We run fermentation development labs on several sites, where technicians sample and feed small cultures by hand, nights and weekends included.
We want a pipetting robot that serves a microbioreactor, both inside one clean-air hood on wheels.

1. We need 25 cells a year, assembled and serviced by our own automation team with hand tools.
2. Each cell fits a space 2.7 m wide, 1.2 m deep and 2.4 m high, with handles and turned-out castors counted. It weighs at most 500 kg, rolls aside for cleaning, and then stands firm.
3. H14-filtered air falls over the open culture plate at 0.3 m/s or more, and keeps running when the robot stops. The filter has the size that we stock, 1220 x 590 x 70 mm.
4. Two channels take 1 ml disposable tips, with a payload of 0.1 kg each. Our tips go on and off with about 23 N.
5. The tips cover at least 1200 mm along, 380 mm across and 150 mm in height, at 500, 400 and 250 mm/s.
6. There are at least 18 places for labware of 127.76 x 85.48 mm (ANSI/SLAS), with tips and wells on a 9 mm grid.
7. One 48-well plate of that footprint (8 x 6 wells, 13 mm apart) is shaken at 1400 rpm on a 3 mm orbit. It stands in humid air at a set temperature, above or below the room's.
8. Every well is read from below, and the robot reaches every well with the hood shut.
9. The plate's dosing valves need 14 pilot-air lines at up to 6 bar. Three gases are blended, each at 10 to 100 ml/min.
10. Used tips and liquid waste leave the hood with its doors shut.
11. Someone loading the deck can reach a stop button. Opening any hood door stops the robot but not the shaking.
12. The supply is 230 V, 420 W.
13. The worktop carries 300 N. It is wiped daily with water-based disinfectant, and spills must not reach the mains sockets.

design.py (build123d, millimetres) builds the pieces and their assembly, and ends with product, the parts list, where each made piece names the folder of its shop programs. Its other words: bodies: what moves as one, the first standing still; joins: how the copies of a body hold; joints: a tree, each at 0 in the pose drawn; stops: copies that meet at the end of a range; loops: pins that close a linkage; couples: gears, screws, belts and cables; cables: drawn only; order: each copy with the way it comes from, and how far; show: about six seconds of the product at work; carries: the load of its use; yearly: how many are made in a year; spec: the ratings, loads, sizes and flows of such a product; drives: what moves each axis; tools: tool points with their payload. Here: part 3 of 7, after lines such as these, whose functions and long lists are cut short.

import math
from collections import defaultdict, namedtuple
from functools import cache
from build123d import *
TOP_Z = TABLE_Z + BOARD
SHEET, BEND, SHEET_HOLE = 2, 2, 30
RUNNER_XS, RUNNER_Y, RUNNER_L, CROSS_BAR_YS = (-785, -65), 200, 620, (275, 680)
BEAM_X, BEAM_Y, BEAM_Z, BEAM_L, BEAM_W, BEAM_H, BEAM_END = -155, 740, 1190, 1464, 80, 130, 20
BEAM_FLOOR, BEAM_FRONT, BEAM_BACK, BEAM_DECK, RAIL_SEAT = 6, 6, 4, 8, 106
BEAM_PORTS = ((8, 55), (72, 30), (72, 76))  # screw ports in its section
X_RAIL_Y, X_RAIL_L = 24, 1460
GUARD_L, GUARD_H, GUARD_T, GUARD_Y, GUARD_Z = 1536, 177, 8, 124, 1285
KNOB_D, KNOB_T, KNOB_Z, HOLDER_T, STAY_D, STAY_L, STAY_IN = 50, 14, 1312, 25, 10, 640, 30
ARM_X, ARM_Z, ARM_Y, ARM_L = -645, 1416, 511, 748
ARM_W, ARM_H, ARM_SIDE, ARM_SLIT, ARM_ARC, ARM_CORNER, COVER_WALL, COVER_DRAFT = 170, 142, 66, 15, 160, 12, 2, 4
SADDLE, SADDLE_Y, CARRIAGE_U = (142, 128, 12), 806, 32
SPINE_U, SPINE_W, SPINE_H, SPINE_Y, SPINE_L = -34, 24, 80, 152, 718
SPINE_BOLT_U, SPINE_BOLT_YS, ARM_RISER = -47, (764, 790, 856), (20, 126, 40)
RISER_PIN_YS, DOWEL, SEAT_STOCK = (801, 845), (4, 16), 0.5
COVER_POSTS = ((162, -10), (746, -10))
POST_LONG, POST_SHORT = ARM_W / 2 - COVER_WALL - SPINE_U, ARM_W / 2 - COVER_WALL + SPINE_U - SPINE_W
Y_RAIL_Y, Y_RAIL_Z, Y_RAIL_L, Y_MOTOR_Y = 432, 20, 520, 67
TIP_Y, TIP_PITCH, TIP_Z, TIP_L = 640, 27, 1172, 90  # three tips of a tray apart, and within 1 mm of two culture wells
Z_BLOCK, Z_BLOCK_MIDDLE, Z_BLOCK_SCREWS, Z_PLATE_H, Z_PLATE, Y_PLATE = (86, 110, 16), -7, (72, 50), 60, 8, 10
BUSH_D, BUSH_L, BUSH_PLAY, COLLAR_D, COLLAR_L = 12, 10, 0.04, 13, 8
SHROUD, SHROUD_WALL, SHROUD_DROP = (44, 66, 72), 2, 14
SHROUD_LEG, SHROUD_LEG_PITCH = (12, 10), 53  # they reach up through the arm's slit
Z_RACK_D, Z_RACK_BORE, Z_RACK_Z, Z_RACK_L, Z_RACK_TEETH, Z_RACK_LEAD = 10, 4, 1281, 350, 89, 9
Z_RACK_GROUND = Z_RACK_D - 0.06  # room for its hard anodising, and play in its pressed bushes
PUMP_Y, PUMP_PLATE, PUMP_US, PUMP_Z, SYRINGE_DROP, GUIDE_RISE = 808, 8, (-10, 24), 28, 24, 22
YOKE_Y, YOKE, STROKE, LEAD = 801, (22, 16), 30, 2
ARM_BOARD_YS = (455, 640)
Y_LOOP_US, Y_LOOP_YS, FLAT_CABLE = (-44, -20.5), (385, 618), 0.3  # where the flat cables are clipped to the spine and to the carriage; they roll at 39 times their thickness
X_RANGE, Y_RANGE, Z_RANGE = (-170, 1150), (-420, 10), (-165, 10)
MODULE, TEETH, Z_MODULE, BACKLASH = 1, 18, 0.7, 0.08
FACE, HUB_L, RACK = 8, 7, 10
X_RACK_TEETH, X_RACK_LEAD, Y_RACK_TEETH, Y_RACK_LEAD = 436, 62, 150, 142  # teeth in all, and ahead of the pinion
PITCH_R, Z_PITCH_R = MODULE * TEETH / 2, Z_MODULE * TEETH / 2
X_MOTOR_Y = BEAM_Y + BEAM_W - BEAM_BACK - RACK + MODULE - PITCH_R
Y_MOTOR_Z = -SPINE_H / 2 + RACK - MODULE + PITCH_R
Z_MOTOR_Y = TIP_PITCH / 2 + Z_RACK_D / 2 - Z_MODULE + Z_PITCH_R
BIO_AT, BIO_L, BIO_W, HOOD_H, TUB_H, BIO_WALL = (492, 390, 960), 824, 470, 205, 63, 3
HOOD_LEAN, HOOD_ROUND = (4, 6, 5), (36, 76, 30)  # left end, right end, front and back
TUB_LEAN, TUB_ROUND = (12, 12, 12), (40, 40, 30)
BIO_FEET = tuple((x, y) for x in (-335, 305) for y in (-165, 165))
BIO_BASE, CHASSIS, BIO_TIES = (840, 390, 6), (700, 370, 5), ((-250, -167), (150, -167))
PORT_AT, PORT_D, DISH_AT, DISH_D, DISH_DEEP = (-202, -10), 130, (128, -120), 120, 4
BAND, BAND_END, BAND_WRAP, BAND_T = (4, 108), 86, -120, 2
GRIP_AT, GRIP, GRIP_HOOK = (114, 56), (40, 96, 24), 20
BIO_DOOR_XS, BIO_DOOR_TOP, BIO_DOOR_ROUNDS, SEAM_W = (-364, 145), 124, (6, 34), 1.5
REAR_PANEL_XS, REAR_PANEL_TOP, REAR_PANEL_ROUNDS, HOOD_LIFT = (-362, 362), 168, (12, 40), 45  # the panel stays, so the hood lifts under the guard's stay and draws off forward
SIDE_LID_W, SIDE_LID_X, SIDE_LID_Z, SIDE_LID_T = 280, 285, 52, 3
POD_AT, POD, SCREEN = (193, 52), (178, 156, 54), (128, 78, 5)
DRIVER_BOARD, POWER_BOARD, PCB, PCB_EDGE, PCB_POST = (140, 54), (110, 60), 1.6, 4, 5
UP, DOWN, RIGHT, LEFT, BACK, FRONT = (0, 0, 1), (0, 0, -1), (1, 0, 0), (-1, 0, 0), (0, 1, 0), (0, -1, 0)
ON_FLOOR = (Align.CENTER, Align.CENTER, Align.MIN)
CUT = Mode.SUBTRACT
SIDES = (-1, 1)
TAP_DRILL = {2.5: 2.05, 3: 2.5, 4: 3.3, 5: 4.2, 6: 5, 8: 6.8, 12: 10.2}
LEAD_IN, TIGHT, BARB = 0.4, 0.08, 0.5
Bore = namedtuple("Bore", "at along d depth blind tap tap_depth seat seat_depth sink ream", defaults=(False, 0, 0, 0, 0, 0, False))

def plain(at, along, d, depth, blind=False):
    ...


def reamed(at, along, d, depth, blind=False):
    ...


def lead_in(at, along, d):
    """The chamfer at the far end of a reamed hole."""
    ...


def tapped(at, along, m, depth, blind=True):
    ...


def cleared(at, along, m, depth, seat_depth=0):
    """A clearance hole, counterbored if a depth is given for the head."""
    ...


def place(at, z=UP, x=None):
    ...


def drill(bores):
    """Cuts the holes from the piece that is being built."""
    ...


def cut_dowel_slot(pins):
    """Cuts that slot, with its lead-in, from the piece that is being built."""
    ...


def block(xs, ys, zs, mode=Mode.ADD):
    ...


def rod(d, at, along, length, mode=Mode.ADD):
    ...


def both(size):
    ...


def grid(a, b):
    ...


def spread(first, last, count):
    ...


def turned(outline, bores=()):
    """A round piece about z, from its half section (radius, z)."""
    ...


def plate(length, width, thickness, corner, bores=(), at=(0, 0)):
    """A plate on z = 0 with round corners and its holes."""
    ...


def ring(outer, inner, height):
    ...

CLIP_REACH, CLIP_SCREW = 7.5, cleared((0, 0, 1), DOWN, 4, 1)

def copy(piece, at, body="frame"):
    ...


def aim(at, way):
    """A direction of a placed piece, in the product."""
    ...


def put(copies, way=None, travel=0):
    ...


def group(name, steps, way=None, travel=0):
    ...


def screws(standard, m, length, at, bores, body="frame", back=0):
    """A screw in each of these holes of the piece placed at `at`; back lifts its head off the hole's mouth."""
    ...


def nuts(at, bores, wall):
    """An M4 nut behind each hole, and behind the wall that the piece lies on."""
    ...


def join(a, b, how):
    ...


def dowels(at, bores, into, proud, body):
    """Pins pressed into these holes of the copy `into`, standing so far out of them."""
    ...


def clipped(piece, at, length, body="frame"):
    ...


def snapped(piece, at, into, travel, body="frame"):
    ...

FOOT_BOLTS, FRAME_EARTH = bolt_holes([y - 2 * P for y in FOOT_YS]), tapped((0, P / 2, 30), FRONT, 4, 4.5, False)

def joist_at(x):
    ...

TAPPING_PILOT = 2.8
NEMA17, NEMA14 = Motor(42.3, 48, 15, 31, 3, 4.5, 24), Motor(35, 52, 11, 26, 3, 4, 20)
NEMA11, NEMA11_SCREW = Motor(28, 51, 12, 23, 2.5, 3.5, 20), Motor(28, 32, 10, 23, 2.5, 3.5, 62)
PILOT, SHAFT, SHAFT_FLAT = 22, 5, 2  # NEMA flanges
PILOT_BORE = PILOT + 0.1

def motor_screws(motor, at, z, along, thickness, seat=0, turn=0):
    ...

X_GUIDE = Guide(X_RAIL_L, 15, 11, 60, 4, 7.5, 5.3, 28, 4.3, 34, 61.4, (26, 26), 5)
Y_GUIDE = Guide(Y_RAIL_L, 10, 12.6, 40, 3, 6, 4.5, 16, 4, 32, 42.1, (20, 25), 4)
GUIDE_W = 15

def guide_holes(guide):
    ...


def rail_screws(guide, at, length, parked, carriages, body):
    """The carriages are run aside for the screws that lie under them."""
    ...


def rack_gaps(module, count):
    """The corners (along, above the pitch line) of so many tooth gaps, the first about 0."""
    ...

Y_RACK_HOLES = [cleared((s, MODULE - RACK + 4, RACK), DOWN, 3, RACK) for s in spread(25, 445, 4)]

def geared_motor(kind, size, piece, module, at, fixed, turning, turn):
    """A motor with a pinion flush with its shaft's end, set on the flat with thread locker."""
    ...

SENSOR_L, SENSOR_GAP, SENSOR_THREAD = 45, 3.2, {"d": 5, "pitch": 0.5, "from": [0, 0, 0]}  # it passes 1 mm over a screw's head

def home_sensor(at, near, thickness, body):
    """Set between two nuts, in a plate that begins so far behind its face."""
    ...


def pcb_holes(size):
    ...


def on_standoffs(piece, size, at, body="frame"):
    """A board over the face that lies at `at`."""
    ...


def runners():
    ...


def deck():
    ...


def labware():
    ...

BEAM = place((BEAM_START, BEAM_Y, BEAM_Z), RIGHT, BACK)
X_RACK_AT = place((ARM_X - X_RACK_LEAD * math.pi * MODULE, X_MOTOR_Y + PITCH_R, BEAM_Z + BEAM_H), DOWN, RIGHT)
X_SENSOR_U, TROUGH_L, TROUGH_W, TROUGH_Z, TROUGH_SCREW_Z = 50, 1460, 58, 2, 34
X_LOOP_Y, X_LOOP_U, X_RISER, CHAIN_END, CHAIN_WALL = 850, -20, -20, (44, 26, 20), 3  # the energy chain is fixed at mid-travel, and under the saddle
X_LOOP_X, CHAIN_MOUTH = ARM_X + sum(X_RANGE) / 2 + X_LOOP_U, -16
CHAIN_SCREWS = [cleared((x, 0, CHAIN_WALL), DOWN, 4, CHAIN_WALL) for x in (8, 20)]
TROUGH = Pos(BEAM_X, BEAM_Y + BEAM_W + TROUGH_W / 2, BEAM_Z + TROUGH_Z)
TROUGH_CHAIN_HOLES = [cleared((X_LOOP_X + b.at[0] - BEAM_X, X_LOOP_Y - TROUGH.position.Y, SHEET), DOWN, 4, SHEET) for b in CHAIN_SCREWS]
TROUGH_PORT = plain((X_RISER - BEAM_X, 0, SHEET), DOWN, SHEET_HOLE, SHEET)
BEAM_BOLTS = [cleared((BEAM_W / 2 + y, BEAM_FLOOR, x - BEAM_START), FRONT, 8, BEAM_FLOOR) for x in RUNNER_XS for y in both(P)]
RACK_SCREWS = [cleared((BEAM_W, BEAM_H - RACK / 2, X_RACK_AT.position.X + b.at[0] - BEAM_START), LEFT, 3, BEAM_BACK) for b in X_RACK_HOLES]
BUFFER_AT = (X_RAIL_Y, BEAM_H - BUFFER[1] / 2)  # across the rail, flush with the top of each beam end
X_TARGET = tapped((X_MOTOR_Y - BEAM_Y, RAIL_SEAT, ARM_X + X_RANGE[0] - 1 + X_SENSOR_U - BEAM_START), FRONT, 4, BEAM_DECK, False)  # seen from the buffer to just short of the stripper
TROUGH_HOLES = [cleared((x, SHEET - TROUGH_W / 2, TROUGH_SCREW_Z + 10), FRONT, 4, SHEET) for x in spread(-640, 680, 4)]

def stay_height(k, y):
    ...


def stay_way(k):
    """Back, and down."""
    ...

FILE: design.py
def on_stay(k, s):
    """y and z of the point so far along a stay."""
    return GUARD_Y + 2 + s * stay_way(k)[0], stay_height(k, GUARD_Y + 2) + s * stay_way(k)[1]


# The set screws' tips sit in dimples, so a hand on the glass can't draw a stay out
STAY_SEATS, DIMPLE = (10, 628), 2.3
STAY_HOLES = [plain((STAY_D / 2, 0, s), LEFT, 4.2, DIMPLE - 0.3, True) for s in STAY_SEATS]
END_SCREWS = [cleared((x, y, BEAM_END), DOWN, 5, BEAM_END) for x, y in BEAM_PORTS]
END_SETS = [tapped((y - BEAM_Y, z - BEAM_Z, BEAM_END), DOWN, 4, BEAM_END, False) for y, z in (on_stay(k, STAY_SEATS[1]) for k in (0, 1))]
BEAM_END_HOLES = [plain((-1, stay_height(k, BEAM_Y - 1) - BEAM_Z, BEAM_END / 2), (*stay_way(k), 0), STAY_D + 0.2, STAY_IN, True) for k in (0, 1)] + END_SCREWS + END_SETS
HOLDER_SETS = [tapped((z - KNOB_Z, side * 23, y - GUARD_Y), (0, -side, 0), 4, 20, False) for side in SIDES for y, z in (on_stay(k, STAY_SEATS[0]) for k in (0, 1))]
HOLDER_HOLES = [plain((stay_height(k, GUARD_Y - 1) - KNOB_Z, 0, -1), (stay_way(k)[1], 0, stay_way(k)[0]), STAY_D + 0.2, HOLDER_T + 3) for k in (0, 1)] + HOLDER_SETS
HOLDER_THREAD = tapped((0, 0, 0), UP, 8, HOLDER_T, False)
STAY_X = (BEAM_L + BEAM_END) / 2
KNOB_STUD, GLASS_HOLE, BUSH_FLANGE = 24, 12, 1
KNOB_OUTLINE = [(0, -KNOB_STUD), (3.2, -KNOB_STUD), (4, 0.8 - KNOB_STUD), (4, -3), (3.1, -3), (3.1, 0), (KNOB_D / 2, 0), (KNOB_D / 2, KNOB_T - 2), (KNOB_D / 2 - 2, KNOB_T), (0, KNOB_T)]


@cache
def make_beam_end():
    with BuildPart() as end:
        Box(BEAM_W, BEAM_H, BEAM_END, align=Align.MIN)
        drill(BEAM_END_HOLES)
    return end.part


@cache
def make_stay():
    return turned([(0, 0), (STAY_D / 2, 0), (STAY_D / 2, STAY_L), (0, STAY_L)], STAY_HOLES)


@cache
def make_glass_bush():
    r, top = GLASS_HOLE / 2 - 0.25, BUSH_FLANGE + GUARD_T / 2 - 0.3
    return turned([(4.15, 0), (20, 0), (20, BUSH_FLANGE), (r, BUSH_FLANGE), (r, top), (4.15, top)])


@cache
def make_guard_holder():
    return turned([(0, 0), (KNOB_D / 2, 0), (KNOB_D / 2, HOLDER_T), (0, HOLDER_T)], [*HOLDER_HOLES, HOLDER_THREAD])


@cache
def make_guard_knob():
    return turned(KNOB_OUTLINE)


@cache
def make_guard():
    return plate(GUARD_L, GUARD_H, GUARD_T, 3, [plain((side * STAY_X, KNOB_Z - GUARD_Z - GUARD_H / 2, 0), UP, GLASS_HOLE, GUARD_T) for side in SIDES])


X_RAIL = Pos(BEAM_X, BEAM_Y + X_RAIL_Y, BEAM_Z + RAIL_SEAT)


def beam():
    steps = put(copy("Beam", BEAM), UP, 20) + screws("ISO4762", 8, 20, BEAM, BEAM_BOLTS)
    for step in steps[1:]:
        step["travel"] = BEAM_H + 20
    steps += put([copy("X rail", X_RAIL), *[copy("X carriage", X_RAIL * Pos(ARM_X - BEAM_X + side * CARRIAGE_U, 0, 0), "arm") for side in SIDES]], UP, 40)
    steps += rail_screws(X_GUIDE, X_RAIL, 16, ARM_X - BEAM_X, ["X carriage-1", "X carriage-2"], "frame") + screws("ISO7380", 4, 8, BEAM, [X_TARGET])
    steps += put(copy("X rack", X_RACK_AT), UP, 20) + screws("ISO7380", 3, 8, BEAM, RACK_SCREWS)
    steps += put(copy("Cable trough", TROUGH), BACK, 20) + screws("ISO7380", 4, 8, TROUGH, TROUGH_HOLES) + snapped("Sheet grommet", TROUGH * Pos(TROUGH_PORT.at), "Cable trough-1", 15)
    chain = Pos(X_LOOP_X, X_LOOP_Y, TROUGH.position.Z + SHEET)
    steps += put(copy("Chain end", chain), UP, 30) + screws("ISO7380", 4, 10, chain, CHAIN_SCREWS) + nuts(TROUGH, TROUGH_CHAIN_HOLES, 0)
    for side in SIDES:
        end = BEAM * Pos(0, 0, BEAM_L if side > 0 else -BEAM_END)
        outside = lambda bores: bores if side > 0 else [b._replace(at=(*b.at[:2], 0), along=UP) for b in bores]
        x = BEAM_X + side * STAY_X
        holder = place((x, GUARD_Y, KNOB_Z), BACK, UP)
        stays = [place((x, *on_stay(k, 0)), (0, *stay_way(k)), (side, 0, 0)) for k in (0, 1)]
        cap = copy("Beam end", end)
        padded = put(cap) + glued("Buffer", end * place((*BUFFER_AT, BEAM_END * (side < 0)), (0, 0, -side), RIGHT), cap, (-side, 0, 0))
        steps += group(f"{cap} with buffer", padded, (side, 0, 0), 20) + screws("ISO4762", 5, 30, end, outside(END_SCREWS))
        steps += put(copy("Stay", stays[0]), aim(stays[0], DOWN), 40) + put(copy("Guard holder", holder), aim(stays[0], DOWN), 40) + put(copy("Stay", stays[1]), aim(stays[1], DOWN), STAY_L + 10)
        for at in stays:
            steps += [step | {"travel": 25} for step in screws("ISO4026", 4, 8, at, STAY_HOLES, back=8 - DIMPLE)]
    return steps


def guard():
    xs, front = [BEAM_X + side * STAY_X for side in SIDES], GUARD_Y - GUARD_T - 2 * BUSH_FLANGE
    steps = put(copy("Guard", place((BEAM_X, GUARD_Y - BUSH_FLANGE, GUARD_Z + GUARD_H / 2), FRONT, RIGHT)))
    for y, way, source in ((GUARD_Y, FRONT, BACK), (front, BACK, FRONT)):
        steps += put([copy("Glass bush", place((x, y, KNOB_Z), way)) for x in xs], source, 10)
    return group("guard", steps, FRONT, 20) + put([copy("Guard knob", place((x, front, KNOB_Z), FRONT)) for x in xs], FRONT, 35)


# ---------------------------------------------------------------- arm

ARM = Pos(ARM_X, 0, ARM_Z)
SADDLE_AT = Pos(ARM_X, SADDLE_Y, BEAM_Z + RAIL_SEAT + X_GUIDE.top)
SADDLE_CABLE, SADDLE_CABLE_D = (30, X_LOOP_Y - SADDLE_Y), 14
DATUM_PINS = [reamed((side * CARRIAGE_U, BEAM_Y + X_RAIL_Y + (X_GUIDE.wide + DOWEL[0]) / 2 - SADDLE_Y, 0), UP, DOWEL[0], SADDLE[2]) for side in SIDES]  # they bear on the carriages' ground sides
RISER_PINS = [[reamed((0, y - SADDLE_Y, z), way, DOWEL[0], DOWEL[1] / 2 + 1.5, True) for y in RISER_PIN_YS] for z, way in ((0, UP), (ARM_RISER[2], DOWN))]
SADDLE_PINS = [reamed((SPINE_BOLT_U, y - SADDLE_Y, SADDLE[2]), DOWN, DOWEL[0], SADDLE[2]) for y in RISER_PIN_YS]
SADDLE_SCREWS = [cleared((side * CARRIAGE_U + x, BEAM_Y + X_RAIL_Y - SADDLE_Y + y, SADDLE[2]), DOWN, 4, SADDLE[2], 4.5) for side in SIDES for x, y in grid(*X_GUIDE.holes)]
X_MOTOR_TURN = 135  # corner forward, which leaves the carriages' screws open
X_MOTOR_SCREWS = motor_screws(NEMA17, (0, X_MOTOR_Y - SADDLE_Y), 0, UP, SADDLE[2], 4, X_MOTOR_TURN)
SADDLE_HOLES = [*SADDLE_SCREWS, *X_MOTOR_SCREWS, reamed((0, X_MOTOR_Y - SADDLE_Y, SADDLE[2]), DOWN, PILOT_BORE, SADDLE[2]), plain((*SADDLE_CABLE, SADDLE[2]), DOWN, SADDLE_CABLE_D, SADDLE[2]),
                cleared((X_SENSOR_U, X_MOTOR_Y - SADDLE_Y, SADDLE[2]), DOWN, 5, SADDLE[2]), *DATUM_PINS, SADDLE_PINS[0],
                *[tapped((X_LOOP_U + b.at[0], SADDLE_CABLE[1], SADDLE[2]), DOWN, 4, SADDLE[2], False) for b in CHAIN_SCREWS],
                *[tapped((SPINE_BOLT_U, y - SADDLE_Y, SADDLE[2]), DOWN, 6, SADDLE[2], False) for y in SPINE_BOLT_YS]]
ARM_RISER_HOLES = [cleared((0, y - SADDLE_Y, ARM_RISER[2]), DOWN, 6, ARM_RISER[2]) for y in SPINE_BOLT_YS] + RISER_PINS[0] + RISER_PINS[1]


@cache
def make_saddle():
    with BuildPart() as piece:
        add(plate(*SADDLE, 6, SADDLE_HOLES))
        cut_dowel_slot(SADDLE_PINS)
    return piece.part


@cache
def make_arm_riser():
    with BuildPart() as riser:
        Box(*ARM_RISER, align=ON_FLOOR)
        drill(ARM_RISER_HOLES)
    return riser.part


SPINE = ARM * place((SPINE_U, SPINE_Y, 0), BACK, LEFT)
SPINE_FACE, SPINE_BACK, SPINE_FLOOR, SPINE_TOP = 6, 4, 9, 4
Y_RAIL = ARM * place((SPINE_U, Y_RAIL_Y, Y_RAIL_Z), RIGHT, BACK)
Y_RACK_Y = TIP_Y + Y_MOTOR_Y - Y_RACK_LEAD * math.pi * MODULE
Y_RACK_AT = ARM * place((SPINE_U, Y_RACK_Y, Y_MOTOR_Z - PITCH_R), RIGHT, BACK)
Y_SENSOR_Z, PUMP_SCREW_ZS, SPINE_CABLE, SPINE_CABLE_D = 5, (0, PUMP_Z), (834, -14), 24
SPINE_BOLTS = [cleared((SPINE_U - SPINE_BOLT_U, SPINE_FLOOR - SPINE_H / 2, y - SPINE_Y), FRONT, 6, SPINE_FLOOR) for y in SPINE_BOLT_YS]
PUMP_SCREWS = [cleared((SPINE_W, z, PUMP_Y + PUMP_PLATE / 2 - SPINE_Y), LEFT, 4, SPINE_W) for z in PUMP_SCREW_ZS]
Y_TARGET = tapped((0, Y_SENSOR_Z, TIP_Y + Y_RANGE[1] + Y_MOTOR_Y - SPINE_Y), RIGHT, 4, SPINE_FACE, False)
SPINE_PINS = [reamed((SPINE_U - SPINE_BOLT_U, -SPINE_H / 2, y - SPINE_Y), BACK, DOWEL[0], SPINE_FLOOR) for y in RISER_PIN_YS]
SPINE_HOLES = [*[plain((b.at[0], SPINE_H / 2, b.at[2]), FRONT, 11, SPINE_TOP) for b in SPINE_BOLTS], *SPINE_BOLTS, *PUMP_SCREWS, Y_TARGET,
               tapped((SPINE_U - Y_LOOP_US[0] + CLIP_REACH, SPINE_H / 2, Y_LOOP_YS[0] - SPINE_Y), FRONT, 4, SPINE_TOP, False),
               plain((0, SPINE_CABLE[1], SPINE_CABLE[0] - SPINE_Y), RIGHT, SPINE_CABLE_D, SPINE_W),
               *[cleared((0, z, y - SPINE_Y), RIGHT, 4, SPINE_W) for y, z in COVER_POSTS],
               *[tapped((0, Y_RAIL_Z, Y_RAIL_Y + b.at[0] - SPINE_Y), RIGHT, 3, SPINE_FACE, False) for b in guide_holes(Y_GUIDE)],
               *[tapped((0, Y_MOTOR_Z - PITCH_R + b.at[1], Y_RACK_Y + b.at[0] - SPINE_Y), RIGHT, 3, 7.5) for b in Y_RACK_HOLES],
               *[tapped((SPINE_W, b.at[1], y + b.at[0] - SPINE_Y), LEFT, 3, SPINE_BACK, False) for y in ARM_BOARD_YS for b in pcb_holes(DRIVER_BOARD)]]


Y_RAIL_EDGE, SPINE_RIB, RIB_GAP = Y_RAIL_Z - GUIDE_W / 2, (1.5, 2), [PUMP_Y + PUMP_PLATE / 2 - SPINE_Y + s for s in both(12)]


@cache
def spine_section(stock=0):
    """With a rib that the rail lies against. The seats of rail and rack are extruded with stock, and milled together."""
    with BuildSketch() as section:
        RectangleRounded(SPINE_W, SPINE_H, 0.5, align=(Align.MIN, Align.CENTER))
        with Locations((SPINE_FACE, SPINE_FLOOR - SPINE_H / 2)):
            RectangleRounded(SPINE_W - SPINE_FACE - SPINE_BACK, SPINE_H - SPINE_FLOOR - SPINE_TOP, 1.5, align=Align.MIN, mode=CUT)
        with Locations((0, Y_RAIL_EDGE - SPINE_RIB[1])):
            Rectangle(SPINE_RIB[0], SPINE_RIB[1] + stock, align=(Align.MAX, Align.MIN))
        if stock:
            for low, wide in ((Y_RAIL_EDGE, GUIDE_W + stock), (stock - SPINE_H / 2, RACK - stock)):
                with Locations((0, low)):
                    Rectangle(stock, wide, align=(Align.MAX, Align.MIN))
    return section.sketch


@cache
def make_spine():
    with BuildPart() as spine:
        extrude(spine_section(), amount=SPINE_L)
        block((-SPINE_W, 0), both(SPINE_H), RIB_GAP, CUT)
        drill([*SPINE_HOLES, SPINE_PINS[0]])
        cut_dowel_slot(SPINE_PINS)
    return spine.part


def post_holes(length, m, deep):
    return [tapped((0, 0, 0), UP, m, deep), tapped((0, 0, length), DOWN, m, deep)]


def post(d, length, bores):
    return turned([(0, 0), (d / 2, 0), (d / 2, length), (0, length)], bores)


POST_D = 8
LONG_POST_HOLES, SHORT_POST_HOLES = post_holes(POST_LONG, 4, 12), [tapped((0, 0, 0), UP, 4, 9), tapped((0, 0, POST_SHORT), DOWN, 4, 8)]


@cache
def make_long_post():
    return post(POST_D, POST_LONG, LONG_POST_HOLES)


@cache
def make_short_post():
    return post(POST_D, POST_SHORT, SHORT_POST_HOLES)


COVER_DEEP = (ARM_W - ARM_SLIT) / 2

LEFT_NOTCH, RIGHT_NOTCH = (ARM_Y - 872, ARM_Y - 738, 54), (772 - ARM_Y, 866 - ARM_Y, 48)  # from, to, deep


@cache
def cover_form(inset=0, below=0):
    """Half of the arm, its rim on z = 0 and its length on x: two arcs that run from the slit to a flat side."""
    rim, side = Vector(ARM_H / 2, 0), Vector(ARM_SIDE / 2, COVER_DEEP)
    chord = side - rim
    centre = (rim + side) / 2 + Vector(-chord.Y, chord.X).normalized() * math.sqrt(ARM_ARC ** 2 - chord.length ** 2 / 4)
    top, lean = COVER_DEEP - inset, math.tan(math.radians(COVER_DRAFT))
    end = lambda z: ARM_L / 2 - inset - z * lean
    with BuildPart() as form:
        with BuildSketch(Plane.YZ) as section:
            with Locations((0, -below)):
                Rectangle(2 * ARM_H, top + below, align=(Align.CENTER, Align.MIN))
            for way in SIDES:
                with Locations((way * centre.X, centre.Y)):
                    Circle(ARM_ARC - inset, mode=Mode.INTERSECT)
            fillet(section.vertices().group_by(Axis.Y)[-1], ARM_CORNER + 4 - inset)
        extrude(amount=ARM_L, both=True)
        with BuildSketch(Plane.XZ):
            Polygon((-end(-20), -20), (end(-20), -20), (end(100), 100), (-end(100), 100), align=None)
        extrude(amount=ARM_H, both=True, mode=Mode.INTERSECT)
        fillet([e for face in form.faces() if abs(face.normal_at().X) > 0.9 for e in face.edges() if e.center().Z > 1 - below], ARM_CORNER - inset)
    return form.part


def cover_holes(side):
    return [cleared((side * (y - ARM_Y), z, COVER_DEEP), DOWN, 4, COVER_WALL) for y, z in COVER_POSTS]


def notch_outline(notch):
    with BuildSketch(Plane.XZ) as outline:
        with Locations(((notch[0] + notch[1]) / 2, 0)):
            RectangleRounded(notch[1] - notch[0], 2 * notch[2], 6)
    return outline.sketch


def arm_cover(side, notch):
    with BuildPart() as cover:
        add(cover_form(0, 6))
        add(cover_form(COVER_WALL, 8), mode=CUT)
        block(both(2 * ARM_L), both(2 * ARM_H), (-20, 0), CUT)
        extrude(notch_outline(notch), amount=ARM_H, dir=FRONT, mode=CUT)
        drill(cover_holes(side))
    return cover.part


@cache
def make_left_arm_cover():
    return arm_cover(-1, LEFT_NOTCH)


@cache
def make_right_arm_cover():
    return arm_cover(1, RIGHT_NOTCH)


# The Y carriage: its plates have the arm's length on x and its height on y.
Y_PLATE_AT = ARM * place((SPINE_U + Y_GUIDE.top, TIP_Y, 0), RIGHT, BACK)
Y_PLATE_SIZE, Y_PLATE_MIDDLE = (134, 86), (24, -3)
Y_PLATE_SCREWS = [cleared((x, Y_RAIL_Z + y, Y_PLATE), DOWN, 3, Y_PLATE, 3.5) for x, y in grid(*Y_GUIDE.holes)]
Y_MOTOR_SCREWS = motor_screws(NEMA17, (Y_MOTOR_Y, Y_MOTOR_Z), 0, UP, Y_PLATE, 4)
Y_PLATE_CLIP = tapped((Y_LOOP_YS[1] - TIP_Y, SPINE_H / 2, Y_LOOP_US[1] + CLIP_REACH - SPINE_U - Y_GUIDE.top), FRONT, 4, 7)
Y_PLATE_HOLES = [*Y_PLATE_SCREWS, *Y_MOTOR_SCREWS, reamed((Y_MOTOR_Y, Y_MOTOR_Z, Y_PLATE), DOWN, PILOT_BORE, Y_PLATE), cleared((Y_MOTOR_Y, Y_SENSOR_Z, Y_PLATE), DOWN, 5, Y_PLATE), Y_PLATE_CLIP,
                 *[tapped((x, y, Y_PLATE), DOWN, 4, Y_PLATE, False) for x, y in grid(*Z_BLOCK_SCREWS)]]
Z_BLOCK_ENDS, Z_PIN_ATS = [Z_BLOCK_MIDDLE + y for y in both(Z_BLOCK[1])], ((-26, 24), (26, -24))
SHROUD_SCREWS = [cleared((0, y, -SHROUD_DROP - SHROUD_WALL), UP, 3, SHROUD_DROP + SHROUD_WALL, SHROUD_WALL) for y in both(SHROUD_LEG_PITCH)]
Z_PINS = [reamed((*at, Z_BLOCK[2]), DOWN, DOWEL[0], Z_BLOCK[2]) for at in Z_PIN_ATS]  # they set the pinions' distance from the racks
Z_BLOCK_HOLES = [*[b for x in both(TIP_PITCH) for b in (reamed((x, Z_BLOCK_ENDS[1], Z_BLOCK[2] / 2), FRONT, BUSH_D, Z_BLOCK[1]), lead_in((x, Z_BLOCK_ENDS[0], Z_BLOCK[2] / 2), BACK, BUSH_D))], *Z_PINS,
                 *[tapped((b.at[1], Z_BLOCK_ENDS[0], Z_BLOCK[2] / 2), BACK, 3, 8) for b in SHROUD_SCREWS],
                 *[plain((side * Z_MOTOR_Y, 0, Z_BLOCK[2]), DOWN, 17, Z_BLOCK[2]) for side in SIDES], *[cleared((x, y, Z_BLOCK[2]), DOWN, 4, Z_BLOCK[2]) for x, y in grid(*Z_BLOCK_SCREWS)]]
Z_PLATE_SCREWS = [cleared((x, y, Z_PLATE), DOWN, 4, Z_PLATE) for x, y in grid(*Z_BLOCK_SCREWS)]
Z_MOTOR_SCREWS = [b for side in SIDES for b in motor_screws(NEMA14, (side * Z_MOTOR_Y, 0), 0, UP, Z_PLATE, 3.5)]
Z_PLATE_PINS = [reamed((*at, 0), UP, DOWEL[0], Z_PLATE) for at in Z_PIN_ATS]
Z_PLATE_HOLES = [*Z_PLATE_SCREWS, *Z_MOTOR_SCREWS, *[reamed((side * Z_MOTOR_Y, 0, Z_PLATE), DOWN, PILOT_BORE, Z_PLATE) for side in SIDES], Z_PLATE_PINS[0]]
Z_RACK_HOLES = [Bore((0, 0, z), way, TAP_DRILL[5], 13, True, 5, 10) for z, way in ((0, UP), (Z_RACK_L, DOWN))]
Z_FIRST_GAP = ARM_Z - Z_RACK_Z - Z_RACK_LEAD * math.pi * Z_MODULE
CONE_STUD, CONE_BORE, CONE_BODY, CONE_GRIP, SPIGOT_L, SPIGOT_BORE = 8, 2.5, 10, 9.5, 5, 1.2
TIP_TOP, FITTING_STUD, FITTING_H, LINE_BORE, LINE_D = TIP_Z + TIP_L - Z_RACK_Z, 6, 11, 1, 3
CONE_L, SPIGOT_END = CONE_GRIP - TIP_TOP, CONE_STUD + SPIGOT_L
CONE_NOSE = [(1.7, -CONE_L), (2.5, 3 - CONE_L), (2.5, TIP_TOP), (3, TIP_TOP), (3, -CONE_BODY), (5.5, -CONE_BODY), (6, 0.5 - CONE_BODY), (6, 0)]
CONE_RELIEF, CONE_THREAD = [(1.95, 0), (1.95, 2)], [(2.5, 2), (2.5, CONE_STUD - 0.5), (2, CONE_STUD)]
SPIGOT = [(0.95, CONE_STUD), (0.95, SPIGOT_END - 2.5), (1.15, SPIGOT_END - 2.5), (0.85, SPIGOT_END)]
CONE_BORES = [plain((0, 0, -CONE_L), UP, CONE_BORE, CONE_L - 1, True), plain((0, 0, SPIGOT_END), DOWN, SPIGOT_BORE, SPIGOT_END + 0.8, True)]


@cache
def make_y_plate():
    return plate(*Y_PLATE_SIZE, Y_PLATE, 5, Y_PLATE_HOLES, Y_PLATE_MIDDLE)


@cache
def make_z_block():
    return plate(*Z_BLOCK, 4, Z_BLOCK_HOLES, (0, Z_BLOCK_MIDDLE))


@cache
def make_rack_bush():
    """Pressed in, its bore closes to 10. Two of them, 110 apart at their ends, hold a tip within 0.25 at the bottom of its stroke."""
    return ring(BUSH_D + TIGHT / 2, Z_RACK_D + BUSH_PLAY, BUSH_L)


COLLAR_BORE, COLLAR_Z = plain((0, 0, COLLAR_L), DOWN, Z_RACK_D + 0.1, COLLAR_L), ARM_Z + Z_BLOCK_ENDS[0] - Z_RANGE[1] - COLLAR_L - Z_RACK_Z


@cache
def make_stop_collar():
    return post(COLLAR_D, COLLAR_L, [COLLAR_BORE])


@cache
def make_rack_shroud():
    """It hangs under the Z block, round the racks' lower ends, and is open below."""
    width, length, high = SHROUD
    with BuildPart() as shroud:
        with BuildSketch(Plane.XY.offset(-SHROUD_DROP)):
            RectangleRounded(width, length, 5)
        extrude(amount=-high)
        offset(amount=-SHROUD_WALL, openings=shroud.faces().sort_by(Axis.Z)[0])
        with BuildSketch(Plane.XY.offset(-SHROUD_DROP)):
            with Locations(*[b.at[:2] for b in SHROUD_SCREWS]):
                RectangleRounded(*SHROUD_LEG, 2)
        extrude(amount=SHROUD_DROP)
        drill([*SHROUD_SCREWS, *[plain((0, y, -SHROUD_DROP), DOWN, COLLAR_D + 2, SHROUD_WALL) for y in both(TIP_PITCH)]])
    return shroud.part


@cache
def make_z_plate():
    with BuildPart() as piece:
        add(plate(Z_BLOCK[0], Z_PLATE_H, Z_PLATE, 4, Z_PLATE_HOLES))
        cut_dowel_slot(Z_PLATE_PINS)
    return piece.part


@cache
def make_z_rack():
    """A tube with teeth toward +x; the line to the tip passes through it."""
    r, gaps = Z_RACK_D / 2, rack_gaps(Z_MODULE, Z_RACK_TEETH)
    corners = [(r - Z_MODULE + h, Z_FIRST_GAP + s) for s, h in gaps]
    with BuildPart() as tube:
        add(ring(Z_RACK_GROUND, Z_RACK_BORE, Z_RACK_L))
        with BuildSketch(Plane.XZ):
            Polygon((r + 1, corners[0][1]), (r + 1, corners[-1][1]), *[(x + 0.01 * (x >= r - 1e-6), z) for x, z in corners[::-1]], align=None)
        extrude(amount=r, both=True, mode=CUT)
        drill(Z_RACK_HOLES)
    return tube.part


@cache
def make_tip_cone():
    """The tube from the pump runs unbroken down the rack, and seals on the barb. The rack stays dry, and the only air between water and sample is the tip's 1.1 ml."""
    return turned([(0, -CONE_L), *CONE_NOSE, *CONE_RELIEF, *CONE_THREAD, *SPIGOT, (0, SPIGOT_END)], CONE_BORES)


@cache
def make_tip():
    """Two beads in its mouth seal on the cone and hold it square; it goes on and off with about 23 N."""
    beads = [(r, -top - z) for top in (0, 5.3) for r, z in ((2.7, 0), (2.5 - TIGHT / 2, 0.5), (2.5 - TIGHT / 2, 0.9), (2.7, 1.6))]
    return turned([*beads, (2.9, -14), (2, -60), (0.3, -TIP_L), (0.7, -TIP_L), (2.6, -60), (3.7, -16), (4, -14), (4, 0)])


@cache
def make_tube_fitting():
    """The tube passes through it. Its ferrule is tightened last, and keeps the arch's pull off the barb."""
    r = LINE_D / 2 + 0.05
    return turned([(r, -FITTING_STUD), (2.5, -FITTING_STUD), (2.5, 0), (4, 0), (4, 4), (3, 4), (3, 5), (4, 5), (4, FITTING_H - 1), (3, FITTING_H), (r, FITTING_H)])


# The two syringe pumps: their plate has u on x and the height on y, and faces the front.
PUMP_AT = ARM * place((0, PUMP_Y + PUMP_PLATE, 0), FRONT, RIGHT)
PUMP_PLATE_SIZE, PUMP_PLATE_MIDDLE, GUIDE_D, GUIDE_L, NUT_D = (78, 62), (SPINE_U + 39, 25), 6, 60, 10
SYRINGE_L, SYRINGE_BORE, PLUNGER_L = 50, 6.5, 50
PUMP_MOTOR_SCREWS = [b for u in PUMP_US for b in motor_screws(NEMA11_SCREW, (u, PUMP_Z), PUMP_PLATE, DOWN, PUMP_PLATE, 3)]
PUMP_PLATE_HOLES = [*PUMP_MOTOR_SCREWS, *[tapped((SPINE_U, z, PUMP_PLATE / 2), RIGHT, 4, 7.5) for z in PUMP_SCREW_ZS],
                    *[b for u in PUMP_US for b in (reamed((u, PUMP_Z, PUMP_PLATE), DOWN, PILOT_BORE, PUMP_PLATE), lead_in((u, PUMP_Z, 0), UP, PILOT_BORE),
                                                   reamed((u, PUMP_Z + GUIDE_RISE, PUMP_PLATE), DOWN, GUIDE_D, PUMP_PLATE), tapped((u, PUMP_Z - SYRINGE_DROP, PUMP_PLATE), DOWN, 12, PUMP_PLATE, False))]]
YOKE_SIZE, YOKE_MIDDLE = (YOKE[0], SYRINGE_DROP + GUIDE_RISE + 14), (0, (GUIDE_RISE - SYRINGE_DROP) / 2)
YOKE_SCREW = cleared((0, -SYRINGE_DROP, YOKE[1]), DOWN, 3, YOKE[1])
YOKE_HOLES = [YOKE_SCREW, reamed((0, 0, YOKE[1]), DOWN, NUT_D, YOKE[1]), reamed((0, GUIDE_RISE, YOKE[1]), DOWN, GUIDE_D + 0.05, YOKE[1]), lead_in((0, GUIDE_RISE, 0), UP, GUIDE_D + 0.05)]
PLUNGER_HOLES, VALVE_HOLES = [tapped((0, 0, 0), DOWN, 3, 6)], [Bore((0, 0, 0), DOWN, 6, 6, tap=6, tap_depth=6)]


@cache
def make_pump_plate():
    return plate(*PUMP_PLATE_SIZE, PUMP_PLATE, 5, PUMP_PLATE_HOLES, PUMP_PLATE_MIDDLE)


@cache
def make_yoke():
    return plate(*YOKE_SIZE, YOKE[1], 6, YOKE_HOLES, YOKE_MIDDLE)


@cache
def make_pump_nut():
    r, bore = (NUT_D + TIGHT) / 2, SHAFT / 2 + 0.05
    return turned([(bore, 4), (r, 4), (r, YOKE[1]), (7, YOKE[1]), (7, YOKE[1] + 2), (bore, YOKE[1] + 2)])


@cache
def make_syringe():
    """Its mouth on z = 0, its outlet below."""
    return turned([(SYRINGE_BORE / 2, 0), (SYRINGE_BORE / 2, 4.5 - SYRINGE_L), (0.6, 4.5 - SYRINGE_L), (0.6, -SYRINGE_L - 6), (3, -SYRINGE_L - 6), (3, -SYRINGE_L), (5, -SYRINGE_L),
                   (5, -PUMP_PLATE - 3), (7, -PUMP_PLATE - 3), (7, -PUMP_PLATE), (6, -PUMP_PLATE), (6, 0)])


@cache
def make_plunger():
    return turned([(0, 0), (3, 0), (3, 5 - PLUNGER_L), (SYRINGE_BORE / 2 - 0.02, 5 - PLUNGER_L), (SYRINGE_BORE / 2 - 0.02, -PLUNGER_L), (0, -PLUNGER_L)], PLUNGER_HOLES)


@cache
def make_pump_valve():
    """At rest it joins the syringe to the upper barb and the tip; switched, to the lower one and the system water."""
    with BuildPart() as valve:
        block(both(18), both(18), (-18, 0))
        rod(1.8, (0, 9, -9), BACK, 6)
        rod(2.4, (0, -9, -14), FRONT, 6)
        drill([*VALVE_HOLES, plain((0, 0, -6), DOWN, 2, 8.5), plain((0, 15, -9), FRONT, LINE_BORE, 15), plain((0, -15, -14), BACK, LINE_BORE, 15)])
    return valve.part


def saddle():
    flange = SADDLE_AT * place((0, X_MOTOR_Y - SADDLE_Y, SADDLE[2]), DOWN, BACK)
    chain = SADDLE_AT * place((X_LOOP_U, SADDLE_CABLE[1], 0), DOWN, RIGHT)
    steps = put(copy("Saddle", SADDLE_AT, "arm")) + dowels(SADDLE_AT, DATUM_PINS, "Saddle-1", DOWEL[1] - SADDLE[2], "arm")
    steps += group("X drive", geared_motor("Axis", NEMA17, "Pinion", MODULE, flange, "arm", "X rotor", X_MOTOR_TURN), UP, 35)
    steps += screws("ISO4762", 3, 12, SADDLE_AT, X_MOTOR_SCREWS, "arm") + put(copy("Chain end", chain, "arm"), DOWN, 10) + screws("ISO7380", 4, 12, chain, CHAIN_SCREWS, "arm")
    steps += home_sensor(Pos(ARM_X + X_SENSOR_U, X_MOTOR_Y, BEAM_Z + RAIL_SEAT + SENSOR_GAP), X_GUIDE.top - SENSOR_GAP, SADDLE[2], "arm")
    return group("saddle", steps, UP, 40) + screws("ISO4762", 4, 12, SADDLE_AT, SADDLE_SCREWS, "arm")


def y_carriage():
    flange = Y_PLATE_AT * place((Y_MOTOR_Y, Y_MOTOR_Z, Y_PLATE), DOWN, FRONT)
    steps = put(copy("Y plate", Y_PLATE_AT, "head")) + clipped("Loop clip", Y_PLATE_AT * place(Y_PLATE_CLIP.at, BACK, DOWN), 6, "head")
    steps += home_sensor(ARM * place((SPINE_U + SENSOR_GAP, TIP_Y + Y_MOTOR_Y, Y_SENSOR_Z), RIGHT, BACK), Y_GUIDE.top - SENSOR_GAP, Y_PLATE, "head")
    steps += group("Y drive", geared_motor("Axis", NEMA17, "Pinion", MODULE, flange, "head", "Y rotor", -90), RIGHT, 35) + screws("ISO4762", 3, 10, Y_PLATE_AT, Y_MOTOR_SCREWS, "head")
    steps = group("Y carriage", steps, RIGHT, 30) + screws("ISO4762", 3, 10, Y_PLATE_AT, Y_PLATE_SCREWS, "head")
    guide_at, plate_at = Y_PLATE_AT * Pos(0, 0, Y_PLATE), Y_PLATE_AT * Pos(0, 0, Y_PLATE + Z_BLOCK[2])
    guide = copy("Z block", guide_at, "head")
    head, drives = put(guide) + dowels(guide_at, Z_PINS, guide, DOWEL[1] / 2, "head"), put(copy("Z plate", plate_at, "head"))
    for z, way, inward in zip(Z_BLOCK_ENDS, (DOWN, UP), (UP, DOWN)):
        bushes = [copy("Rack bush", place((ARM_X, TIP_Y + y, ARM_Z + z), inward), "head") for y in both(TIP_PITCH)]
        head += put(bushes, way, BUSH_L + 5)
        for bush in bushes:
            join(bush, guide, "press")
    for k, side in enumerate(SIDES, 1):
        at = place((ARM_X, TIP_Y + side * TIP_PITCH / 2, Z_RACK_Z), UP, (0, side, 0))
        rack, cone, tip, fitting = (copy(piece, at * Pos(0, 0, z), f"channel {k}") for piece, z in (("Z rack", 0), ("Tip cone", 0), ("Tip", TIP_TOP), ("Tube fitting", Z_RACK_L)))
        collar = copy("Stop collar", at * Pos(0, 0, COLLAR_Z), f"channel {k}")
        join(collar, rack, "glue")  # with retaining compound
        head += put(rack, UP, 200) + put(collar, DOWN, COLLAR_Z + 15) + put(cone, DOWN, SPIGOT_END + 5) + put(tip, DOWN, 15) + put(fitting, UP, 12)
        join(tip, cone, "press")
        flange = plate_at * place((side * Z_MOTOR_Y, 0, Z_PLATE), DOWN, (-side, 0, 0))
        drives += group(f"Z{k} drive", geared_motor("Lift", NEMA14, "Z pinion", Z_MODULE, flange, "head", f"Z{k} rotor", 90 + 90 * side), RIGHT, 30)
    under = Pos(ARM_X, TIP_Y, ARM_Z + Z_BLOCK_ENDS[0])
    head += put(copy("Rack shroud", under, "head"), DOWN, under.position.Z - TIP_Z + 5) + screws("ISO4762", 3, 20, under, SHROUD_SCREWS, "head")
    head += group("Z drives", drives + screws("ISO4762", 3, 8, plate_at, Z_MOTOR_SCREWS, "head"), RIGHT, 25)
    return steps + group("pipetting head", head, RIGHT, 20) + screws("ISO4762", 4, 30, plate_at, Z_PLATE_SCREWS, "head")


def pumps():
    frame = copy("Pump plate", PUMP_AT, "arm")
    steps = put(frame)
    for k, u in enumerate(PUMP_US, 1):
        flange = PUMP_AT * Pos(u, PUMP_Z, 0)
        yoke_at, mouth = flange * Pos(0, 0, PUMP_Y + PUMP_PLATE - YOKE_Y), flange * Pos(0, -SYRINGE_DROP, PUMP_PLATE)
        guide = copy("Guide pin", flange * Pos(0, GUIDE_RISE, 0), "arm")
        steps += put(guide, FRONT, 15) + put([copy("Pump motor", flange * Rot(0, 0, 180), "arm"), copy("Pump screw", flange, f"pump {k} rotor")], BACK, 70)
        steps += screws("ISO4762", 2.5, 8, PUMP_AT, PUMP_MOTOR_SCREWS[4 * k - 4:4 * k], "arm")
        steps += put([copy("Syringe", mouth, "arm"), copy("Plunger", yoke_at * Pos(0, -SYRINGE_DROP, 0), f"plunger {k}")], BACK, 25) + put(copy("Pump valve", mouth * Pos(0, 0, -SYRINGE_L), "arm"), BACK, 12)
        yoke, nut = copy("Yoke", yoke_at, f"plunger {k}"), copy("Pump nut", yoke_at, f"plunger {k}")
        steps += put(yoke, FRONT, 55) + put(nut, FRONT, 55) + screws("ISO4762", 3, 20, yoke_at, [YOKE_SCREW], f"plunger {k}")
        join(guide, frame, "press")  # with retaining compound
        join(nut, yoke, "press")
    return group("pumps", steps, RIGHT, 20) + screws("ISO4762", 4, 30, SPINE, PUMP_SCREWS, "arm")


def arm_board(y):
    return ARM * place((SPINE_U - SPINE_W, y, 0), LEFT, FRONT)


def arm():
    riser_at = SADDLE_AT * Pos(SPINE_BOLT_U, 0, SADDLE[2])
    riser = put(copy("Arm riser", riser_at, "arm")) + [step for bores in RISER_PINS for step in dowels(riser_at, bores, "Arm riser-1", DOWEL[1] / 2, "arm")]
    base = saddle() + group("arm riser", riser, UP, 20)
    steps = put(copy("Spine", SPINE, "arm")) + snapped("Cable bush", ARM * place((SPINE_U - SPINE_W, *SPINE_CABLE), LEFT), "Spine-1", 35, "arm")
    steps += clipped("Loop clip", ARM * Pos(Y_LOOP_US[0] - CLIP_REACH, Y_LOOP_YS[0], SPINE_H / 2), 6, "arm")
    steps += put([copy("Y rail", Y_RAIL, "arm"), copy("Y carriage", Y_RAIL * Pos(TIP_Y - Y_RAIL_Y, 0, 0), "head")], RIGHT, 20)
    steps += rail_screws(Y_GUIDE, Y_RAIL, 10, TIP_Y - Y_RAIL_Y, ["Y carriage-1"], "arm") + screws("ISO7380", 4, 8, SPINE, [Y_TARGET], "arm")
    steps += put(copy("Y rack", Y_RACK_AT, "arm"), RIGHT, 20) + screws("ISO7380", 3, 16, Y_RACK_AT, Y_RACK_HOLES, "arm") + y_carriage() + pumps()
    for y in ARM_BOARD_YS:
        steps += on_standoffs("Driver board", DRIVER_BOARD, arm_board(y), "arm")
    for y, z in COVER_POSTS:
        through = cleared((SPINE_U - SPINE_W, y, z), RIGHT, 4, SPINE_W)
        steps += put(copy("Long post", ARM * place((SPINE_U, y, z), RIGHT), "arm"), RIGHT, 20) + screws("ROD", 4, 40, ARM, [through], "arm", back=7)
        steps += put(copy("Short post", ARM * place(through.at, LEFT), "arm"), LEFT, 15)
    steps = base + group("arm", steps, UP, 260)
    steps += [step | {"travel": 145} for step in screws("ISO4762", 6, 60, SPINE, SPINE_BOLTS, "arm")]
    for side, piece in zip(SIDES, ("Left arm cover", "Right arm cover")):
        at = ARM * place((side * ARM_SLIT / 2, ARM_Y, 0), (side, 0, 0), (0, side, 0))
        steps += put(copy(piece, at, "arm"), (side, 0, 0), 90) + screws("ISO7380", 4, 8, at, cover_holes(side), "arm")
    return steps


def robot():
    steps = group("pipetting robot", runners() + deck() + beam() + arm() + guard(), UP, 1120)
    return steps + [step for x in RUNNER_XS for step in screws("ISO4762", 8, 50, joist_at(x), FOOT_BOLTS)] + labware()


# ---------------------------------------------------------------- microbioreactor

BIO = Pos(BIO_AT)
FLOOR_Z = BIO_WALL - TUB_H
CHASSIS_TOP = FLOOR_Z + CHASSIS[2]
BIO_FOOT_H, BIO_FOOT_D = BIO_AT[2] - TUB_H - TOP_Z - BIO_BASE[2], 30
PILLAR_L, PILLAR_D = HOOD_H - BIO_WALL - CHASSIS_TOP, 12
BIO_CABLE, BIO_CABLE_D, FILTERS_AT, CLIMATE_AT = (158, 140), 32, (318, 0), (-230, 145)
AIR_INLET_AT, AIR_INLET, VENT_SLOT, VENT_PITCH = (-240, -125), (132, 74), 7, 12  # room air comes in under the shaker's motor, and the fan in the rear panel blows it out
BIO_BOARDS = (("Power board", POWER_BOARD, (50, 135), 0), ("Driver board", DRIVER_BOARD, (80, 20), 0), ("Driver board", DRIVER_BOARD, (80, -70), 180))
HOOD_FACE = Plane(origin=(0, -BIO_W / 2, 0), x_dir=RIGHT, z_dir=(0, -math.cos(math.radians(HOOD_LEAN[2])), math.sin(math.radians(HOOD_LEAN[2]))))
REAR_FACE = Plane(origin=(0, BIO_W / 2, 0), x_dir=RIGHT, z_dir=(0, HOOD_FACE.z_dir.Y, -HOOD_FACE.z_dir.Z))  # it looks into the hood
BIO_DOOR, REAR_PANEL = (BIO_DOOR_XS, BIO_DOOR_TOP, BIO_DOOR_ROUNDS), (REAR_PANEL_XS, REAR_PANEL_TOP, REAR_PANEL_ROUNDS)
FILTER_DOOR, FILTER_DOOR_X, ROOF_CUT, RIM_GAP, DOOR_FRAME_LAP, BIO_DOOR_PULL = (76, 220), 330, 24, 0.5, 7, 110
HOOD_SCREWS = [cleared((x, y, HOOD_H), DOWN, 5, BIO_WALL) for x, y in BIO_FEET]
POD_SCREWS = [plain((POD_AT[0] + x, POD_AT[1] + 30, HOOD_H - BIO_WALL), UP, 4, BIO_WALL) for x in both(POD[0] - 30)]
# The door with its blue band pulls off for the culture plate and the water, the blue lid for the filters
# Their magnets, 6 N each, stand in holes of the door's frame and of the hood as pegs, against steel discs
MAGNET_D, DOOR_LUG_D = 5, 18
DOOR_PEGS = [plain((x, y, BIO_WALL), DOWN, MAGNET_D + 0.5, BIO_WALL) for x, y in ((-352, 16), (-352, 104), (-40, 112), (56, 112))]
LID_PEGS = [plain((SIDE_LID_X + 12, y, HOOD_H), DOWN, MAGNET_D + 0.5, BIO_WALL) for y in both(SIDE_LID_W - 40)]
SKIRT_MAGNET_Z, SKIRT_PLAY, SKIRT_WAY = 70, 2, (math.cos(math.radians(HOOD_LEAN[1])), 0, math.sin(math.radians(HOOD_LEAN[1])))  # two more hold the lid's skirt, in holes that let it lift off its pegs
SKIRT_PEGS = [plain((BIO_L / 2 - SKIRT_MAGNET_Z * math.tan(math.radians(HOOD_LEAN[1])), y, SKIRT_MAGNET_Z), tuple(-Vector(SKIRT_WAY)), 2 * MAGNET_D, BIO_WALL) for y in both(SIDE_LID_W - 80)]
FRONT_TOOLING, REAR_TOOLING = [(-371, 16), (-371, 96)], [(x, y) for x in both(742) for y in (16, 76)]  # for its screws on the former; the blue band hides those in front
TOOLING_HOLES = [plain(tuple(face.from_local_coords(at)), tuple(side * face.z_dir), 4, BIO_WALL) for face, side, spots in ((HOOD_FACE, -1, FRONT_TOOLING), (REAR_FACE, 1, REAR_TOOLING)) for at in spots]
HOOD_HOLES = [*HOOD_SCREWS, *TOOLING_HOLES, *LID_PEGS, *SKIRT_PEGS, *[plain((*b.at[:2], HOOD_H), DOWN, b.d, BIO_WALL) for b in POD_SCREWS], plain((POD_AT[0], POD_AT[1] + 30, HOOD_H), DOWN, 16, BIO_WALL)]
TUB_HOLES = [cleared((x, y, TUB_H), DOWN, 5, BIO_WALL) for x, y in BIO_FEET] + [plain((BIO_CABLE[0], -BIO_CABLE[1], TUB_H), DOWN, BIO_CABLE_D, BIO_WALL)]


@cache
def shell_form(high, lean, rounds, inset=0, below=0):
    """A body on z = 0 with leaning sides: the ends roll over into the top, and front and back are edged all round."""
    def side(half, angle, z):
        return half - inset / math.cos(math.radians(angle)) - z * math.tan(math.radians(angle))

    top = high - inset
    with BuildPart() as form:
        with BuildSketch(Plane.XZ) as front:
            Polygon((-side(BIO_L / 2, lean[0], -20), -20), (side(BIO_L / 2, lean[1], -20), -20), (side(BIO_L / 2, lean[1], top), top), (-side(BIO_L / 2, lean[0], top), top), align=None)
            left, right = front.vertices().group_by(Axis.Y)[-1].sort_by(Axis.X)
            fillet(left, rounds[0] - inset)
            fillet(front.vertices().sort_by_distance(right)[0], rounds[1] - inset)
        extrude(amount=BIO_W, both=True)
        with BuildSketch(Plane.YZ):
            Polygon(*[(way * side(BIO_W / 2, lean[2], z), z) for way, z in ((-1, -30), (1, -30), (1, high + 10), (-1, high + 10))], align=None)
        extrude(amount=BIO_L, both=True, mode=Mode.INTERSECT)
        fillet([e for face in form.faces() if abs(face.normal_at().Y) > 0.9 for e in face.edges() if e.center().Z > -19], rounds[2] - inset)
        block(both(2 * BIO_L), both(2 * BIO_W), (-30, -below), CUT)
    return form.part


def hood_form(inset=0, below=0):
    return shell_form(HOOD_H, HOOD_LEAN, HOOD_ROUND, inset, below)


def tub_form(inset=0, below=0):
    return shell_form(TUB_H, TUB_LEAN, TUB_ROUND, inset, below)


@cache
def dished_hood(inset=0, below=0):
    r, top = DISH_D / 2 + inset / 3, HOOD_H - inset
    with BuildPart() as form:
        add(hood_form(inset, below))
        with Locations(DISH_AT):
            add(turned([(0, top - DISH_DEEP), (r - 14, top - DISH_DEEP), (r + 3.5, top + 1), (0, top + 1)]), mode=CUT)
    return form.part


def roof_openings():
    with BuildSketch(Plane.XY.offset(HOOD_H)) as openings:
        with Locations(PORT_AT):
            Circle(PORT_D / 2)
        with Locations((FILTER_DOOR_X, 0)):
            RectangleRounded(*FILTER_DOOR, 10)
    return openings.sketch


def arch(xs, top, rounds, grown=0, low=-20):
    """An opening that runs out at the hood's rim, or what lies in it."""
    with BuildSketch() as outline:
        Polygon((xs[0] - grown, low), (xs[1] + grown, low), (xs[1] + grown, top + grown), (xs[0] - grown, top + grown), align=None)
        for x, radius in zip(xs, rounds):
            fillet(outline.vertices().sort_by_distance((x, 2 * top, 0))[0], max(radius + grown, 2))
    return outline.sketch


def grip_outline(hook=0, grown=0):
    with BuildSketch() as outline:
        with Locations((GRIP_AT[0] - hook / 2, GRIP_AT[1])):
            Rectangle(GRIP[0] + hook + 2 * grown, GRIP[1] + 2 * grown)
        corners = outline.vertices().sort_by_distance((GRIP_AT[0] + GRIP[0], GRIP_AT[1] + GRIP[1], 0))
        fillet(corners[0], 24 + grown)
        fillet([outline.vertices().sort_by_distance(corner)[0] for corner in corners[1:]], 3 + grown)
    return outline.sketch


@cache
def make_reactor_hood():
    with BuildPart() as hood:
        add(dished_hood())
        add(dished_hood(BIO_WALL), mode=CUT)
        extrude(roof_openings(), amount=-ROOF_CUT, mode=CUT)
        for face, opening in ((HOOD_FACE, BIO_DOOR), (REAR_FACE, REAR_PANEL)):
            extrude(face * arch(*opening), amount=2 * BIO_WALL, both=True, mode=CUT)
        drill(HOOD_HOLES)
    return hood.part


@cache
def make_reactor_door():
    with BuildPart() as leaf:
        with BuildSketch():
            add(arch(*BIO_DOOR, -SEAM_W, RIM_GAP))
            add(grip_outline(), mode=CUT)
        extrude(amount=BIO_WALL)
    return leaf.part


@cache
def make_door_frame():
    """It lies behind the door's seam, where it stiffens the hood and keeps the light out."""
    with BuildPart() as frame:
        with BuildSketch():
            add(arch(*BIO_DOOR, DOOR_FRAME_LAP, 2))
            add(arch(*BIO_DOOR, -DOOR_FRAME_LAP), mode=CUT)
            with Locations(*[b.at[:2] for b in DOOR_PEGS]):
                Circle(DOOR_LUG_D / 2)
        extrude(amount=BIO_WALL)
        drill(DOOR_PEGS)
    return frame.part


CASE_FAN_AT, CASE_FAN, CASE_FAN_PITCH, CASE_FAN_BORE, REAR_VENT_AT = (-80, 104), (92, 92, 25), 82.5, 88, (310, 70)
CASE_FAN_HOLES = [tapped((x, y, 0), UP, 4, 9) for x, y in grid(CASE_FAN_PITCH, CASE_FAN_PITCH)]
CASE_FAN_SCREWS = [cleared((CASE_FAN_AT[0] + b.at[0], CASE_FAN_AT[1] + b.at[1], 0), UP, 4, BIO_WALL) for b in CASE_FAN_HOLES]
PANEL_BRACKET_XS, PANEL_BRACKET, PANEL_FOOT, PANEL_SCREW_YS = (-300, 240), (12, 20, 150), (44, 30, 8), (25, 130)
REAR_PANEL_SCREWS = [plain((x, y, 0), UP, 4, BIO_WALL) for x in PANEL_BRACKET_XS for y in PANEL_SCREW_YS]
PANEL_FOOT_SCREWS = [cleared((x, (CHASSIS[1] - PANEL_FOOT[1]) / 2, CHASSIS_TOP + PANEL_FOOT[2]), DOWN, 4, PANEL_FOOT[2]) for x in both(PANEL_FOOT[0] - 14)]


@cache
def make_rear_panel():
    """With slots for the fan, and others that let air in over the filter bank and the boards."""
    with BuildPart() as panel:
        with BuildSketch():
            add(arch(*REAR_PANEL, -SEAM_W, RIM_GAP))
            for x in spread(-3 * VENT_PITCH, 3 * VENT_PITCH, 7):
                with Locations((CASE_FAN_AT[0] + x, CASE_FAN_AT[1])):
                    SlotOverall(round(math.sqrt(CASE_FAN_BORE ** 2 - 4 * x ** 2)), VENT_SLOT, rotation=90, mode=CUT)
            with Locations(REAR_VENT_AT):
                with GridLocations(VENT_PITCH, 1, 5, 1):
                    SlotOverall(CASE_FAN_BORE, VENT_SLOT, rotation=90, mode=CUT)
        extrude(amount=BIO_WALL)
        drill(CASE_FAN_SCREWS + REAR_PANEL_SCREWS)
    return panel.part


@cache
def make_panel_bracket():
    """It stands on the chassis' rear edge, and leans with the panel."""
    wide, deep, high = PANEL_BRACKET
    inside = lambda y, z=0: REAR_FACE.from_local_coords((0, y, BIO_WALL + z))
    edge, toe = CHASSIS[1] / 2, CHASSIS[1] / 2 - PANEL_FOOT[1]
    with BuildPart() as bracket:
        with BuildSketch(Plane.YZ):
            Polygon((toe, CHASSIS_TOP), (edge, CHASSIS_TOP), *[(p.Y, p.Z) for p in (inside(8), inside(high), inside(high, deep), inside(8, 2 * deep))], (toe, CHASSIS_TOP + PANEL_FOOT[2]), align=None)
        extrude(amount=wide / 2, both=True)
        block(both(PANEL_FOOT[0]), (toe, edge), (CHASSIS_TOP, CHASSIS_TOP + PANEL_FOOT[2]))
        drill([*PANEL_FOOT_SCREWS, *[plain(tuple(inside(y)), tuple(REAR_FACE.z_dir), TAPPING_PILOT, 15) for y in PANEL_SCREW_YS]])
    return bracket.part


def fan_wheel(d, hub, zs):
    """Seven blades on a hub, in the piece that is being built."""
    rod(hub, (0, 0, zs[0]), UP, zs[1] - zs[0])
    with Locations((0, 0, sum(zs) / 2)), PolarLocations((d + hub) / 4 - 2, 7):
        Box((d - hub) / 2, 1.2, zs[1] - zs[0] - 2, rotation=(50, 0, 0))


@cache
def make_case_fan():
    # It blows toward -z. Its rotor is drawn in one with the frame
    with BuildPart() as fan:
        add(plate(*CASE_FAN, 4, CASE_FAN_HOLES))
        rod(CASE_FAN_BORE, (0, 0, 0), UP, CASE_FAN[2], CUT)
        for turn in (0, 90):
            Box(CASE_FAN[0] - 2, 4, 3, rotation=(0, 0, turn), align=ON_FLOOR)
        fan_wheel(CASE_FAN_BORE, 37, (0, CASE_FAN[2] - 1))
    return fan.part


def air_inlet():
    with BuildSketch(Plane.XY.offset(TUB_H)) as inlet:
        with Locations((AIR_INLET_AT[0], -AIR_INLET_AT[1])):
            RectangleRounded(*AIR_INLET, 8)
    return inlet.sketch


@cache
def make_reactor_tub():
    """As formed, with its floor up."""
    with BuildPart() as tub:
        add(tub_form(0, -RIM_GAP))
        add(tub_form(BIO_WALL), mode=CUT)
        extrude(air_inlet(), amount=-BIO_WALL, mode=CUT)
        drill(TUB_HOLES)
    return tub.part

def overlay(thickness, xs, ys, zs):
    """Sheet that is bent hot to lie on the hood."""
    with BuildPart() as piece:
        add(hood_form(-thickness))
        block(xs, ys, zs, Mode.INTERSECT)
        add(hood_form(), mode=CUT)
    return piece.part


@cache
def make_blue_window():
    return overlay(BAND_T, (-BIO_L, BAND_END), (-BIO_W, BAND_WRAP), BAND)


@cache
def make_filter_lid():
    return overlay(SIDE_LID_T, (SIDE_LID_X, BIO_L), both(SIDE_LID_W), (SIDE_LID_Z, 2 * HOOD_H))


@cache
def make_grip():
    """A pocket behind the door's opening, in which the fingers hook the door toward its blue band."""
    with BuildPart() as grip:
        extrude(grip_outline(GRIP_HOOK, 2.5), amount=-GRIP[2])
        extrude(grip_outline(GRIP_HOOK), amount=2 - GRIP[2], mode=CUT)
    return grip.part


POD_SLOPE, POD_LIP = 27, 4
POD_FACE = Plane(origin=(0, -POD[1] / 2, POD_LIP), x_dir=RIGHT, z_dir=(0, -math.sin(math.radians(POD_SLOPE)), math.cos(math.radians(POD_SLOPE))))
POD_RUN = (POD[2] - POD_LIP) / math.sin(math.radians(POD_SLOPE))
SCREEN_AT = POD_FACE.location * Pos(0, POD_RUN / 2, -SCREEN[2])
